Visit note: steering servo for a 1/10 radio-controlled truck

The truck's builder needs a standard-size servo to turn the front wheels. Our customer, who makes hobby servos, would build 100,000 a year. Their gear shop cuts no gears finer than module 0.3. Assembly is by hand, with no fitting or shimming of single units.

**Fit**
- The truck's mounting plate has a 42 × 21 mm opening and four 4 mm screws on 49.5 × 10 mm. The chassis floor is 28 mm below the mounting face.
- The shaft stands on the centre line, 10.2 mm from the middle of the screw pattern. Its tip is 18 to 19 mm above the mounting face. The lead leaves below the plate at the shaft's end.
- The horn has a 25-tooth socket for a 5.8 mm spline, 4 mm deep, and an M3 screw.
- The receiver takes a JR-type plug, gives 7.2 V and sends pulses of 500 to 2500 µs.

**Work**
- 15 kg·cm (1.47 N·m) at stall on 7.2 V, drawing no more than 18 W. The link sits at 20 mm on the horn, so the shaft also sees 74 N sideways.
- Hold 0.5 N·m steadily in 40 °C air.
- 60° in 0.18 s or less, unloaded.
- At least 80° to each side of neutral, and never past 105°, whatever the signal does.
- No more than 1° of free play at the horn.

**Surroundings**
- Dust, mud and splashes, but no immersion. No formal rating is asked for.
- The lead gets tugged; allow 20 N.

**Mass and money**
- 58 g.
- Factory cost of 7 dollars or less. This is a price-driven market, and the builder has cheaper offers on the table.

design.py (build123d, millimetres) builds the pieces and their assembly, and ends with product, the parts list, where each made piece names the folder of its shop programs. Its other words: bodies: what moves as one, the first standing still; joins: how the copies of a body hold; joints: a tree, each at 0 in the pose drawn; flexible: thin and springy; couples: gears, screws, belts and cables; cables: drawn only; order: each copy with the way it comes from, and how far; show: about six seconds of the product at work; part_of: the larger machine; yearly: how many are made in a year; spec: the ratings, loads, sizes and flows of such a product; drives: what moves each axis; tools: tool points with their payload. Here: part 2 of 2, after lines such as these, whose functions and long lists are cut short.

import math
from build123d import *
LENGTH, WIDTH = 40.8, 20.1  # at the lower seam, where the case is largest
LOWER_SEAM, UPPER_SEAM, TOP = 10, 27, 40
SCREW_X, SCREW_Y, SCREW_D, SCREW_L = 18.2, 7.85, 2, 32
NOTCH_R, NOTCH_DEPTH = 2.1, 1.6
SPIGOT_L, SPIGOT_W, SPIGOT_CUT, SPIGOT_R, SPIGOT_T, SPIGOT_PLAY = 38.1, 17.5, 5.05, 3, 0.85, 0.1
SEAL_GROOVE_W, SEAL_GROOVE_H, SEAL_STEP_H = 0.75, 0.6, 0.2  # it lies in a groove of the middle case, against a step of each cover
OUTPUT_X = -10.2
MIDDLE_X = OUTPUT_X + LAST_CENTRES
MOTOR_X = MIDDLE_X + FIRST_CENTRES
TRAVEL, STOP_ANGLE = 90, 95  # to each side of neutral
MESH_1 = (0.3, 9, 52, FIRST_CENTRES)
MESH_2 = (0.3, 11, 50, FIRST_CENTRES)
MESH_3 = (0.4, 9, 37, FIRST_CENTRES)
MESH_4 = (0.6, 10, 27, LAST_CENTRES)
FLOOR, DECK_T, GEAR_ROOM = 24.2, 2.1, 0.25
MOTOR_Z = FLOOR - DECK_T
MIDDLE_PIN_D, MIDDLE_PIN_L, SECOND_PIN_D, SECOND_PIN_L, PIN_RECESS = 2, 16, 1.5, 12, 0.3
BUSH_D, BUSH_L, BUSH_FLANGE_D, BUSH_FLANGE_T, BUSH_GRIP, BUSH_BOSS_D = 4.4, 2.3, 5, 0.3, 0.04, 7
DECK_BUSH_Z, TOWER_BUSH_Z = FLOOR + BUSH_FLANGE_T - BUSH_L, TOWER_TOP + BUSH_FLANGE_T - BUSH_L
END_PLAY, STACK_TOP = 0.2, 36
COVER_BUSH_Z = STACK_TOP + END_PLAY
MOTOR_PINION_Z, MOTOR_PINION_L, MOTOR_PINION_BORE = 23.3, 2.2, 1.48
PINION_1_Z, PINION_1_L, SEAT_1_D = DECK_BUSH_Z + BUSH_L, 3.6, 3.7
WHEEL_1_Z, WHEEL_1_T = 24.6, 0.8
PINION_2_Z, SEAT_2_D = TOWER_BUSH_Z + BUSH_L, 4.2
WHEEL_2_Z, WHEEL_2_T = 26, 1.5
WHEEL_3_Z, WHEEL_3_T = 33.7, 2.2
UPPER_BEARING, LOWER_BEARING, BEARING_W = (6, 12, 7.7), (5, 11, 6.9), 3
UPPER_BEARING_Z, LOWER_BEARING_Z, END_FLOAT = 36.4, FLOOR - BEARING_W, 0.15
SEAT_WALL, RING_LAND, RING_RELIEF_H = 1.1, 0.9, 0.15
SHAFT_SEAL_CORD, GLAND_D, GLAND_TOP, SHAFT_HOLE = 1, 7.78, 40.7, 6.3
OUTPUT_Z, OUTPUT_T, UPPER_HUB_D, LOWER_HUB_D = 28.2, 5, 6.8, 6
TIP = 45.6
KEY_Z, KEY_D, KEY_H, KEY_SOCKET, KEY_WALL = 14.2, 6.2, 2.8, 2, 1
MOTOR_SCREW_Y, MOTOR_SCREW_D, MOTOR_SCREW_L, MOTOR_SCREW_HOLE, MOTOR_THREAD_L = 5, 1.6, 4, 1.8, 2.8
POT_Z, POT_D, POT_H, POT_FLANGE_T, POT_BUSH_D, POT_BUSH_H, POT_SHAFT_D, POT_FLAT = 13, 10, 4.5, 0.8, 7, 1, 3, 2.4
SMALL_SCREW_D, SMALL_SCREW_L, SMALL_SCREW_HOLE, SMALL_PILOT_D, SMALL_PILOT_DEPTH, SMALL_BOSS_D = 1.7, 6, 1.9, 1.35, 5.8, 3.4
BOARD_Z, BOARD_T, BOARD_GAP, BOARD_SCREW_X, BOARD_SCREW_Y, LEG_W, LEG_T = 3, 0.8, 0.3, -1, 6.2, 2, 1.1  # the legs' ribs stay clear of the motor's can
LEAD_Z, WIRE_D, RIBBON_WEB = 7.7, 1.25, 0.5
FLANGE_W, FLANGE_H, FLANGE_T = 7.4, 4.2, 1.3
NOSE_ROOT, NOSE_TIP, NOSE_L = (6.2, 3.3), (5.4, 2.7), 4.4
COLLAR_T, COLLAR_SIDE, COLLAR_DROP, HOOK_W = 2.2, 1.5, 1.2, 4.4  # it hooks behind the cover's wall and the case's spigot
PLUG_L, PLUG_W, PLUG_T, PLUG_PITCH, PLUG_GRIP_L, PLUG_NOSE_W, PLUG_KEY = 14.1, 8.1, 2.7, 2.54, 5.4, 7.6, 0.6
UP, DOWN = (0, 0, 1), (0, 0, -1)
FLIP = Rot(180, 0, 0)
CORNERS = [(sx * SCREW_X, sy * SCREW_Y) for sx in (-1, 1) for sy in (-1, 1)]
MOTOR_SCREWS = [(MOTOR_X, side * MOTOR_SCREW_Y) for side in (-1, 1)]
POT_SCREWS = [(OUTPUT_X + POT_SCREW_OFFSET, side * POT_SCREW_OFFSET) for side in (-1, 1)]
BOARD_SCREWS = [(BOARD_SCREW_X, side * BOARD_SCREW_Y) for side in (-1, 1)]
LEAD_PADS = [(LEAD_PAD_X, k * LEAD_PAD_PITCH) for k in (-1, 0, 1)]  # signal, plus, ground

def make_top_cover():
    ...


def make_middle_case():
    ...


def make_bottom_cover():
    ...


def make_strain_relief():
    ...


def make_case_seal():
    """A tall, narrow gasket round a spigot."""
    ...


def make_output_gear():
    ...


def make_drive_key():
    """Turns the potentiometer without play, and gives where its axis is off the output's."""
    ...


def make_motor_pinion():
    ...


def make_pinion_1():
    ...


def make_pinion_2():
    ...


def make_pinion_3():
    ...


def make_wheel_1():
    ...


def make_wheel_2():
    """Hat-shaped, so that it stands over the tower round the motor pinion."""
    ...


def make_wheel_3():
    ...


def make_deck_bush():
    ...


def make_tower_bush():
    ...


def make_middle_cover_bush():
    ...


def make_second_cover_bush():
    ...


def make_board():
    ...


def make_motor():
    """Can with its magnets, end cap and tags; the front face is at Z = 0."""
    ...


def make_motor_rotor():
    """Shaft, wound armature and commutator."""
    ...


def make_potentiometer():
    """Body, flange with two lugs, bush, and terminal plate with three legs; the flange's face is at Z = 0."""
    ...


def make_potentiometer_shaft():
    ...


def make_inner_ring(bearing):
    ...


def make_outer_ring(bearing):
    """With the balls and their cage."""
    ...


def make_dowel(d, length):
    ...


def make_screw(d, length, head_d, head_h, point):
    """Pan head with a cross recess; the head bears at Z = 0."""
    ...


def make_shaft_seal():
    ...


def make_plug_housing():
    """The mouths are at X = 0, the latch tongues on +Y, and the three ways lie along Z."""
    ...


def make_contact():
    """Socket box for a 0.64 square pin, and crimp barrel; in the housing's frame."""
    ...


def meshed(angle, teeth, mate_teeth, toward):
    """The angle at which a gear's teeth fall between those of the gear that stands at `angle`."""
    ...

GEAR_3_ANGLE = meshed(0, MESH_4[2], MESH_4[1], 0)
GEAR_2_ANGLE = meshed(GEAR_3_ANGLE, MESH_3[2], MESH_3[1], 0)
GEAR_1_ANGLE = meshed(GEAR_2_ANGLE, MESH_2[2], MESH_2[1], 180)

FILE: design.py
ROTOR_ANGLE = meshed(GEAR_1_ANGLE, MESH_1[2], MESH_1[1], 0)

LYING = Pos(0, 0, WIDTH / 2) * Rot(90, 0, 0)
OUT, IN, ACROSS = (0, -1, 0), (0, 1, 0), (0, 0, 1)  # along the shaft, against it, and across the case
PLUG_PLACE = Pos(41, 100.5, PLUG_W / 2) * Rot(0, 0, -99)
# The lead's middle wire from the strain relief to the plug: x, y, z, and how far the ribbon has twisted from upright
LEAD_WAY = [
    (-28.7, -4.5, 11.5, -20), (-30.8, 4, 12, -35), (-32, 12.5, 11, -15), (-33, 24.5, 10, -10), (-34.5, 33.5, 8.5, -15), (-37.5, 38.5, 7.5, -25), (-42, 42, 7, -45),
    (-49, 44, 6, -25), (-58, 45.5, 5, 0), (-65, 48.5, 4, 0), (-70, 55, 3, 0), (-71, 63, 2.5, 0), (-68.5, 70, 2, 0), (-63, 73, 2, 0),
    (-56, 72, 2.5, -10), (-47, 69, 4.5, -20), (-35, 65, 7, -25), (-24, 60.5, 8, -25), (-10, 53, 6.5, -5), (3.5, 47.5, 6.5, 55),
    (12, 42, 6, 100), (19, 37.5, 5, 135), (26, 34.5, 4.5, 160), (33, 34, 4, 180), (39, 37.5, 4, 185), (43.5, 45, 4, 190),
    (47, 57, 4, 215), (48, 67, 4, 215),
]
FAN_WAY = [(46.5, 75.5, 0.4), (42, 81, 0.8)]  # x, y, and how far the wires have parted toward the plug's pitch


def at(x=0, y=0, z=0, angle=0):
    """A place in the servo's frame."""
    return LYING * Pos(x, y, z) * Rot(0, 0, angle)


def point(x, y, z):
    return tuple(at(x, y, z).position)


def lead_wire(k):
    """The way of wire k (-1 signal, 0 plus, 1 ground) from its pad on the board to its contact."""
    left, outside = (-1, 0, 0), -LENGTH / 2 - FLANGE_T - NOSE_L
    way = [["case", point(*LEAD_PADS[k + 1], BOARD_Z + BOARD_T), (-1, -2, 0)]]
    way += [["case", point(x, k * WIRE_D, LEAD_Z), left] for x in (-SPIGOT_L / 2 + COLLAR_T, -LENGTH / 2, outside)]
    rear = (PLUG_PLACE * Pos(PLUG_L, 0, 0)).position
    stations = [(Vector(x, y, z), twist, WIRE_D) for x, y, z, twist in LEAD_WAY]
    stations += [(Vector(x, y, rear.Z), 180, WIRE_D + part * (PLUG_PITCH - WIRE_D)) for x, y, part in FAN_WAY]
    middles = [Vector(point(outside + 1, 0, LEAD_Z)), *(station[0] for station in stations), rear]
    for (middle, twist, pitch), before, after in zip(stations, middles, middles[2:]):
        heading = ((middle - before).normalized() + (after - middle).normalized()).normalized()
        upright = (Vector(UP) - heading * heading.Z).normalized()
        way.append(["case", tuple(middle + upright.rotate(Axis((0, 0, 0), heading), twist) * k * pitch), tuple(heading)])
    inward = tuple((PLUG_PLACE.position - rear).normalized())
    return way + [["case", tuple((PLUG_PLACE * Pos(x, 0, -k * PLUG_PITCH)).position), inward] for x in (PLUG_L, PLUG_L - 1.9)]


if __name__ == "__main__":
    case_seal, contact = make_case_seal(), make_contact()
    case_screw = make_screw(SCREW_D, SCREW_L, 3.8, 1.6, 1.6)
    motor_screw = make_screw(MOTOR_SCREW_D, MOTOR_SCREW_L, 3.2, 1.3, 0.2)
    small_screw = make_screw(SMALL_SCREW_D, SMALL_SCREW_L, 3.2, 1.4, 1.3)
    assembly = Compound(children=[
        at() * make_middle_case(),  # Middle case-1
        at() * make_top_cover(),  # Top cover-1
        at() * make_bottom_cover(),  # Bottom cover-1
        at() * make_strain_relief(),  # Strain relief-1
        *[at(x, y, NOTCH_DEPTH) * FLIP * case_screw for x, y in CORNERS],  # Case screw
        at(z=UPPER_SEAM - (SEAL_GROOVE_H - SEAL_STEP_H) / 2) * case_seal,  # Case seal-1
        at(z=LOWER_SEAM + (SEAL_GROOVE_H - SEAL_STEP_H) / 2) * case_seal,  # Case seal-2
        at(OUTPUT_X, 0, GLAND_TOP - SHAFT_SEAL_CORD / 2 - RING_RELIEF_H) * make_shaft_seal(),  # Shaft seal-1
        at(OUTPUT_X, 0, OUTPUT_Z) * make_output_gear(),  # Output gear-1
        at(OUTPUT_X, 0, UPPER_BEARING_Z) * make_inner_ring(UPPER_BEARING),  # Upper inner ring-1
        at(OUTPUT_X, 0, UPPER_BEARING_Z) * make_outer_ring(UPPER_BEARING),  # Upper outer ring-1
        at(OUTPUT_X, 0, LOWER_BEARING_Z) * make_inner_ring(LOWER_BEARING),  # Lower inner ring-1
        at(OUTPUT_X, 0, LOWER_BEARING_Z) * make_outer_ring(LOWER_BEARING),  # Lower outer ring-1
        at(MIDDLE_X, 0, DECK_BUSH_Z) * make_deck_bush(),  # Deck bush-1
        at(MOTOR_X, 0, TOWER_BUSH_Z) * make_tower_bush(),  # Tower bush-1
        at(MIDDLE_X, 0, COVER_BUSH_Z + BUSH_L) * FLIP * make_middle_cover_bush(),  # Middle cover bush-1
        at(MOTOR_X, 0, COVER_BUSH_Z + BUSH_L) * FLIP * make_second_cover_bush(),  # Second cover bush-1
        at(MIDDLE_X, 0, DECK_BUSH_Z + PIN_RECESS) * make_dowel(MIDDLE_PIN_D, MIDDLE_PIN_L),  # Middle pin-1
        at(MOTOR_X, 0, TOWER_BUSH_Z + PIN_RECESS) * make_dowel(SECOND_PIN_D, SECOND_PIN_L),  # Second pin-1
        at(MIDDLE_X, 0, STACK_TOP, GEAR_3_ANGLE) * FLIP * make_pinion_3(),  # Pinion 3-1
        at(MIDDLE_X, 0, WHEEL_3_Z, GEAR_3_ANGLE) * make_wheel_3(),  # Wheel 3-1
        at(MOTOR_X, 0, PINION_2_Z, GEAR_2_ANGLE) * make_pinion_2(),  # Pinion 2-1
        at(MOTOR_X, 0, WHEEL_2_Z, GEAR_2_ANGLE) * make_wheel_2(),  # Wheel 2-1
        at(MIDDLE_X, 0, PINION_1_Z, GEAR_1_ANGLE) * make_pinion_1(),  # Pinion 1-1
        at(MIDDLE_X, 0, WHEEL_1_Z, GEAR_1_ANGLE) * make_wheel_1(),  # Wheel 1-1
        at(MOTOR_X, 0, MOTOR_PINION_Z, ROTOR_ANGLE) * make_motor_pinion(),  # Motor pinion-1
        at(MOTOR_X, 0, MOTOR_Z) * make_motor(),  # Motor-1
        at(MOTOR_X, 0, MOTOR_Z) * make_motor_rotor(),  # Motor rotor-1
        *[at(x, y, FLOOR) * motor_screw for x, y in MOTOR_SCREWS],  # Motor screw
        at(OUTPUT_X, 0, KEY_Z) * make_drive_key(),  # Drive key-1
        at(OUTPUT_X, 0, POT_Z) * make_potentiometer(),  # Potentiometer-1
        at(OUTPUT_X, 0, POT_Z) * make_potentiometer_shaft(),  # Potentiometer shaft-1
        *[at(x, y, POT_Z - POT_FLANGE_T) * FLIP * small_screw for x, y in POT_SCREWS],  # Potentiometer screw
        at(z=BOARD_Z + BOARD_T) * FLIP * make_board(),  # Board-1
        *[at(x, y, BOARD_Z) * FLIP * small_screw for x, y in BOARD_SCREWS],  # Board screw
        PLUG_PLACE * make_plug_housing(),  # Plug housing-1
        *[PLUG_PLACE * Pos(0, 0, k * PLUG_PITCH) * contact for k in (-1, 0, 1)],  # Contact
    ])

CASE_PLASTIC = {"material": "PA6-GF30", "finish": "#232323 plastic"}
BRASS = {"material": "brass C360", "finish": "brass"}
ALUMINIUM = {"material": "aluminium 7075-T6", "finish": "aluminium"}
GEAR_STEEL = {"material": "case-hardening steel 16MnCr5", "finish": "steel"}
MOTOR = "brushed DC can motor 15.4 x 18, 7.2 V, 19700 rpm, 8.3 mN m and 2.5 A at stall"
POTENTIOMETER = "servo potentiometer 5k linear, 10 mm, 220 degrees, flatted shaft, long legs"
GROUND_STEEL = {"material": "bearing steel 100Cr6", "finish": "steel"}
MR126 = {"bought": "ball bearing MR126 open 6 x 12 x 3", **GROUND_STEEL}
B685 = {"bought": "ball bearing 618/5 open 5 x 11 x 3", **GROUND_STEEL}

product = {
    "name": "Standard-size 15 kg cm RC servo",
    "yearly": 100000,
    "pieces": {
        "Top cover": {"folder": "top_cover", **CASE_PLASTIC},
        "Middle case": {"folder": "middle_case", **CASE_PLASTIC},
        "Bottom cover": {"folder": "bottom_cover", **CASE_PLASTIC},
        "Strain relief": {"folder": "strain_relief", "material": "TPE", "finish": "black rubber"},
        "Case seal": {"folder": "case_seal", "material": "silicone", "finish": "black rubber"},
        "Drive key": {"folder": "drive_key", "material": "acetal (POM)", "finish": "white plastic", "flexible": True},
        "Output gear": {"folder": "output_gear", **ALUMINIUM},
        "Motor pinion": {"folder": "motor_pinion", **BRASS},
        "Pinion 1": {"folder": "pinion_1", **GEAR_STEEL},
        "Pinion 2": {"folder": "pinion_2", **GEAR_STEEL},
        "Pinion 3": {"folder": "pinion_3", **GEAR_STEEL},
        "Wheel 1": {"folder": "wheel_1", **ALUMINIUM},
        "Wheel 2": {"folder": "wheel_2", **ALUMINIUM},
        "Wheel 3": {"folder": "wheel_3", **GEAR_STEEL},
        "Deck bush": {"folder": "deck_bush", **BRASS},
        "Tower bush": {"folder": "tower_bush", **BRASS},
        "Middle cover bush": {"folder": "middle_cover_bush", **BRASS},
        "Second cover bush": {"folder": "second_cover_bush", **BRASS},
        "Board": {"folder": "board", "material": "FR4", "finish": "green plastic"},
        "Motor": {"bought": MOTOR, "finish": "zinc steel", "material": "steel", "grams": 11.5, "threads": [
            {"male": False, "d": MOTOR_SCREW_D, "pitch": 0.35, "from": [0, y, 0], "to": [0, y, -MOTOR_THREAD_L]} for _, y in MOTOR_SCREWS]},
        "Motor rotor": {"bought": MOTOR, "finish": "steel", "material": "steel", "grams": 5},
        "Potentiometer": {"bought": POTENTIOMETER, "finish": "dark green plastic", "material": "PBT-GF30", "grams": 1},
        "Potentiometer shaft": {"bought": POTENTIOMETER, "finish": "black plastic", "material": "acetal (POM)", "grams": 0.2},
        "Upper inner ring": {**MR126, "grams": 0.4},
        "Upper outer ring": {**MR126, "grams": 0.9},
        "Lower inner ring": {**B685, "grams": 0.4},
        "Lower outer ring": {**B685, "grams": 0.8},
        "Middle pin": {"bought": "hardened and ground dowel pin ISO 8734 2 x 16, 60 HRC", **GROUND_STEEL},
        "Second pin": {"bought": "hardened and ground dowel pin ISO 8734 1.5 x 12, 60 HRC", **GROUND_STEEL},
        "Case screw": {"bought": "TAPPING 2x32", "finish": "blackened steel"},
        "Motor screw": {"bought": "ISO7045 M1.6x4"},
        "Potentiometer screw": {"bought": "TAPPING 1.7x6"},
        "Board screw": {"bought": "TAPPING 1.7x6"},
        "Shaft seal": {"bought": "ORING 6x1"},
        "Plug housing": {"bought": "JR-type servo plug housing, 3 ways, 2.54 pitch", "material": "PA6", "finish": "#2b2b2b plastic", "grams": 0.25},
        "Contact": {"bought": "gold-plated crimp socket contact 2.54, 3 A", "material": "phosphor bronze", "finish": "gold", "grams": 0.07},
    },
    "bodies": {
        "case": ["Middle case-1"],
        "output": ["Output gear-1", "Upper inner ring-1", "Lower inner ring-1", "Drive key-1", "Potentiometer shaft-1"],
        "gear 3": ["Pinion 3-1", "Wheel 3-1"],
        "gear 2": ["Pinion 2-1", "Wheel 2-1"],
        "gear 1": ["Pinion 1-1", "Wheel 1-1"],
        "rotor": ["Motor rotor-1", "Motor pinion-1"],
    },
    "joins": [
        # the bushes are knurled
        *[[f"{name} bush-1", "Middle case-1", "press"] for name in ("Deck", "Tower")],
        *[[f"{name} cover bush-1", "Top cover-1", "press"] for name in ("Middle", "Second")],
        ["Middle pin-1", "Deck bush-1", "press"],
        ["Second pin-1", "Tower bush-1", "press"],
        # the outer rings sit in crush ribs; the output gear slips into the inner rings, and lifts out for service
        ["Upper outer ring-1", "Top cover-1", "press"],
        ["Lower outer ring-1", "Middle case-1", "press"],
        ["Drive key-1", "Potentiometer shaft-1", "press"],
        ["Drive key-1", "Output gear-1", "clamp"],
        ["Motor pinion-1", "Motor rotor-1", "press"],
        *[[f"Wheel {n}-1", f"Pinion {n}-1", "press"] for n in (1, 2, 3)],
        *[[f"Motor screw-{n}", "Motor-1", "glue"] for n in (1, 2)],  # thread lock
        ["Board-1", "Motor-1", "solder"],
        ["Board-1", "Potentiometer-1", "solder"],
        *[[f"Contact-{n}", "Plug housing-1", "snap"] for n in (1, 2, 3)],
    ],
    # The output's range is the controller's; the lug meets the deck's stops 5 degrees beyond each end.
    "joints": [
        {"name": "output", "type": "hinge", "on": "case", "moves": "output", "at": point(OUTPUT_X, 0, UPPER_BEARING_Z), "axis": OUT, "range": [-TRAVEL, TRAVEL]},
        {"name": "gear 3", "type": "hinge", "on": "case", "moves": "gear 3", "at": point(MIDDLE_X, 0, WHEEL_3_Z), "axis": OUT},
        {"name": "gear 2", "type": "hinge", "on": "case", "moves": "gear 2", "at": point(MOTOR_X, 0, WHEEL_3_Z), "axis": OUT},
        {"name": "gear 1", "type": "hinge", "on": "case", "moves": "gear 1", "at": point(MIDDLE_X, 0, WHEEL_2_Z), "axis": OUT},
        {"name": "rotor", "type": "hinge", "on": "case", "moves": "rotor", "at": point(MOTOR_X, 0, MOTOR_Z), "axis": OUT},
    ],
    "couples": [
        {"follows": "gear 3", "drive": "output", "ratio": -MESH_4[2] / MESH_4[1], "between": ["Pinion 3-1", "Output gear-1"]},
        {"follows": "gear 2", "drive": "gear 3", "ratio": -MESH_3[2] / MESH_3[1], "between": ["Pinion 2-1", "Wheel 3-1"]},
        {"follows": "gear 1", "drive": "gear 2", "ratio": -MESH_2[2] / MESH_2[1], "between": ["Pinion 1-1", "Wheel 2-1"]},
        {"follows": "rotor", "drive": "gear 1", "ratio": -MESH_1[2] / MESH_1[1], "between": ["Motor pinion-1", "Wheel 1-1"]},
    ],
    # At 7.2 V: 8.3 mN m, less 4% in lead, bridge and shunt, x 292 x 0.78 = 1.8 N m at stall; 0.5 N m for good heats the winding with 1.3 W.
    # 19700 rpm / 292 = 0.15 s for 60 degrees, and 0.18 s at 6 V. Teeth and pins run in lithium grease with MoS2, NLGI 2.
    "drives": [{"joint": "output", "by": ["Motor-1", "Motor rotor-1"], "rated": 0.5, "peak": 1.8, "speed": 405, "brake": False}],
    "tools": [{"on": "Output gear-1", "at": point(OUTPUT_X + 10, 0, TIP), "payload_kg": 15}],
    # Rails: VBAT, 4.8 to 7.2 V and 2.5 A at stall, from the receiver by the lead's middle wire, back by its ground wire;
    #   +3V3, 10 mA, from the regulator U2, for the controller U1, the potentiometer and the thermistor.
    # Motor: the four-transistor bridge Q1 to Q4 (over 10 A), through the motor's two tags; both low sides together brake it.
    # Potentiometer: +3V3, wiper and ground by its three legs; the wiper goes to U1's converter.
    # Overload: U1 reads the motor's current at the shunt R9 and the can's temperature at the thermistor R11;
    #   it cuts the current back to 0.7 A after 2 s of stall, and switches the bridge off from 85 C.
    # Command: pulses of 500 to 2500 us by the lead's grey wire, through R1 to U1's timer.
    # There is no stop button: pulling the plug cuts the drive.
    # The position loop and the cut-back are left to U1's firmware
    "cables": [{"d": WIRE_D, "finish": finish, "through": lead_wire(k)} for k, finish in ((-1, "#555555 plastic"), (0, "black plastic"), (1, "black plastic"))],
    # The lead comes with its strain relief moulded on, and is soldered to the board on the bench; the two go in together.
    # The drive key is turned to neutral before the potentiometer goes in, and the gears are greased before the top goes on.
    "order": [
        {"put": ["Middle case-1"]},
        {"group": "middle pin", "steps": [{"put": ["Deck bush-1"]}, {"put": ["Middle pin-1"], "from": OUT, "travel": 4}]},
        {"put": ["@middle pin"], "from": OUT, "travel": 10},
        {"put": ["Lower inner ring-1", "Lower outer ring-1"], "from": OUT, "travel": 10},
        {"group": "motor", "steps": [{"put": ["Motor-1", "Motor rotor-1"]}, {"put": ["Motor pinion-1"], "from": OUT, "travel": 5}]},
        {"put": ["@motor"], "from": IN, "travel": 25},
        {"put": ["Motor screw-1", "Motor screw-2"], "from": OUT, "travel": 20},
        {"group": "sensor", "steps": [{"put": ["Potentiometer-1", "Potentiometer shaft-1"]}, {"put": ["Drive key-1"], "from": OUT, "travel": 4}]},
        {"put": ["@sensor"], "from": IN, "travel": 22},
        {"put": ["Potentiometer screw-1", "Potentiometer screw-2"], "from": IN, "travel": 20},
        {"group": "gear 1", "steps": [{"put": ["Pinion 1-1"]}, {"put": ["Wheel 1-1"], "from": IN, "travel": 4}]},
        {"put": ["@gear 1"], "from": OUT, "travel": 16},
        {"group": "second pin", "steps": [{"put": ["Tower bush-1"]}, {"put": ["Second pin-1"], "from": OUT, "travel": 4}]},
        {"put": ["@second pin"], "from": OUT, "travel": 14},
        {"group": "gear 2", "steps": [{"put": ["Pinion 2-1"]}, {"put": ["Wheel 2-1"], "from": IN, "travel": 4}]},
        {"put": ["@gear 2"], "from": OUT, "travel": 14},
        {"put": ["Output gear-1"], "from": OUT, "travel": 22},
        {"group": "gear 3", "steps": [{"put": ["Pinion 3-1"]}, {"put": ["Wheel 3-1"], "from": OUT, "travel": 4}]},
        {"put": ["@gear 3"], "from": OUT, "travel": 20},
        {"put": ["Case seal-1"], "from": OUT, "travel": 22},
        {"group": "top", "steps": [
            {"put": ["Top cover-1"]},
            {"put": ["Middle cover bush-1", "Second cover bush-1", "Shaft seal-1"], "from": IN, "travel": 16},
            {"put": ["Upper inner ring-1", "Upper outer ring-1"], "from": IN, "travel": 16},
        ]},
        {"put": ["@top"], "from": OUT, "travel": 22},
        {"put": ["Case seal-2"], "from": IN, "travel": 12},
        {"put": ["Board-1", "Strain relief-1"], "from": IN, "travel": 12},
        {"put": ["Board screw-1", "Board screw-2"], "from": IN, "travel": 10},
        {"put": ["Bottom cover-1"], "from": IN, "travel": 12},
        {"put": [f"Case screw-{n}" for n in (1, 2, 3, 4)], "from": IN, "travel": 36},
        {"group": "plug", "steps": [
            {"put": ["Plug housing-1"]},
            {"put": [f"Contact-{n}" for n in (1, 2, 3)], "from": tuple(PLUG_PLACE.x_axis.direction), "travel": 15},
        ]},
        {"put": ["@plug"], "from": ACROSS, "travel": 20},
    ],
    "show": [
        {"move": {"output": TRAVEL}, "seconds": 1.2},
        {"move": {"output": -TRAVEL}, "seconds": 2},
        {"move": {"output": TRAVEL / 2}, "seconds": 1.4},
        {"move": {"output": -TRAVEL / 3}, "seconds": 0.8},
        {"move": {"output": 0}, "seconds": 0.6},
    ],
    "part_of": "radio-controlled truck",
    "spec": {
        "grams": 58,
        "volts": 7.2,
        "watts": 18,
        "mates": [["Output gear-1", "M3"]],
        "loads": [{"joint": "output", "newton_metres": 1.47}, {"on": "Output gear-1", "newtons": 74, "way": ACROSS, "at": point(OUTPUT_X, 0, TIP)}],
    },
}
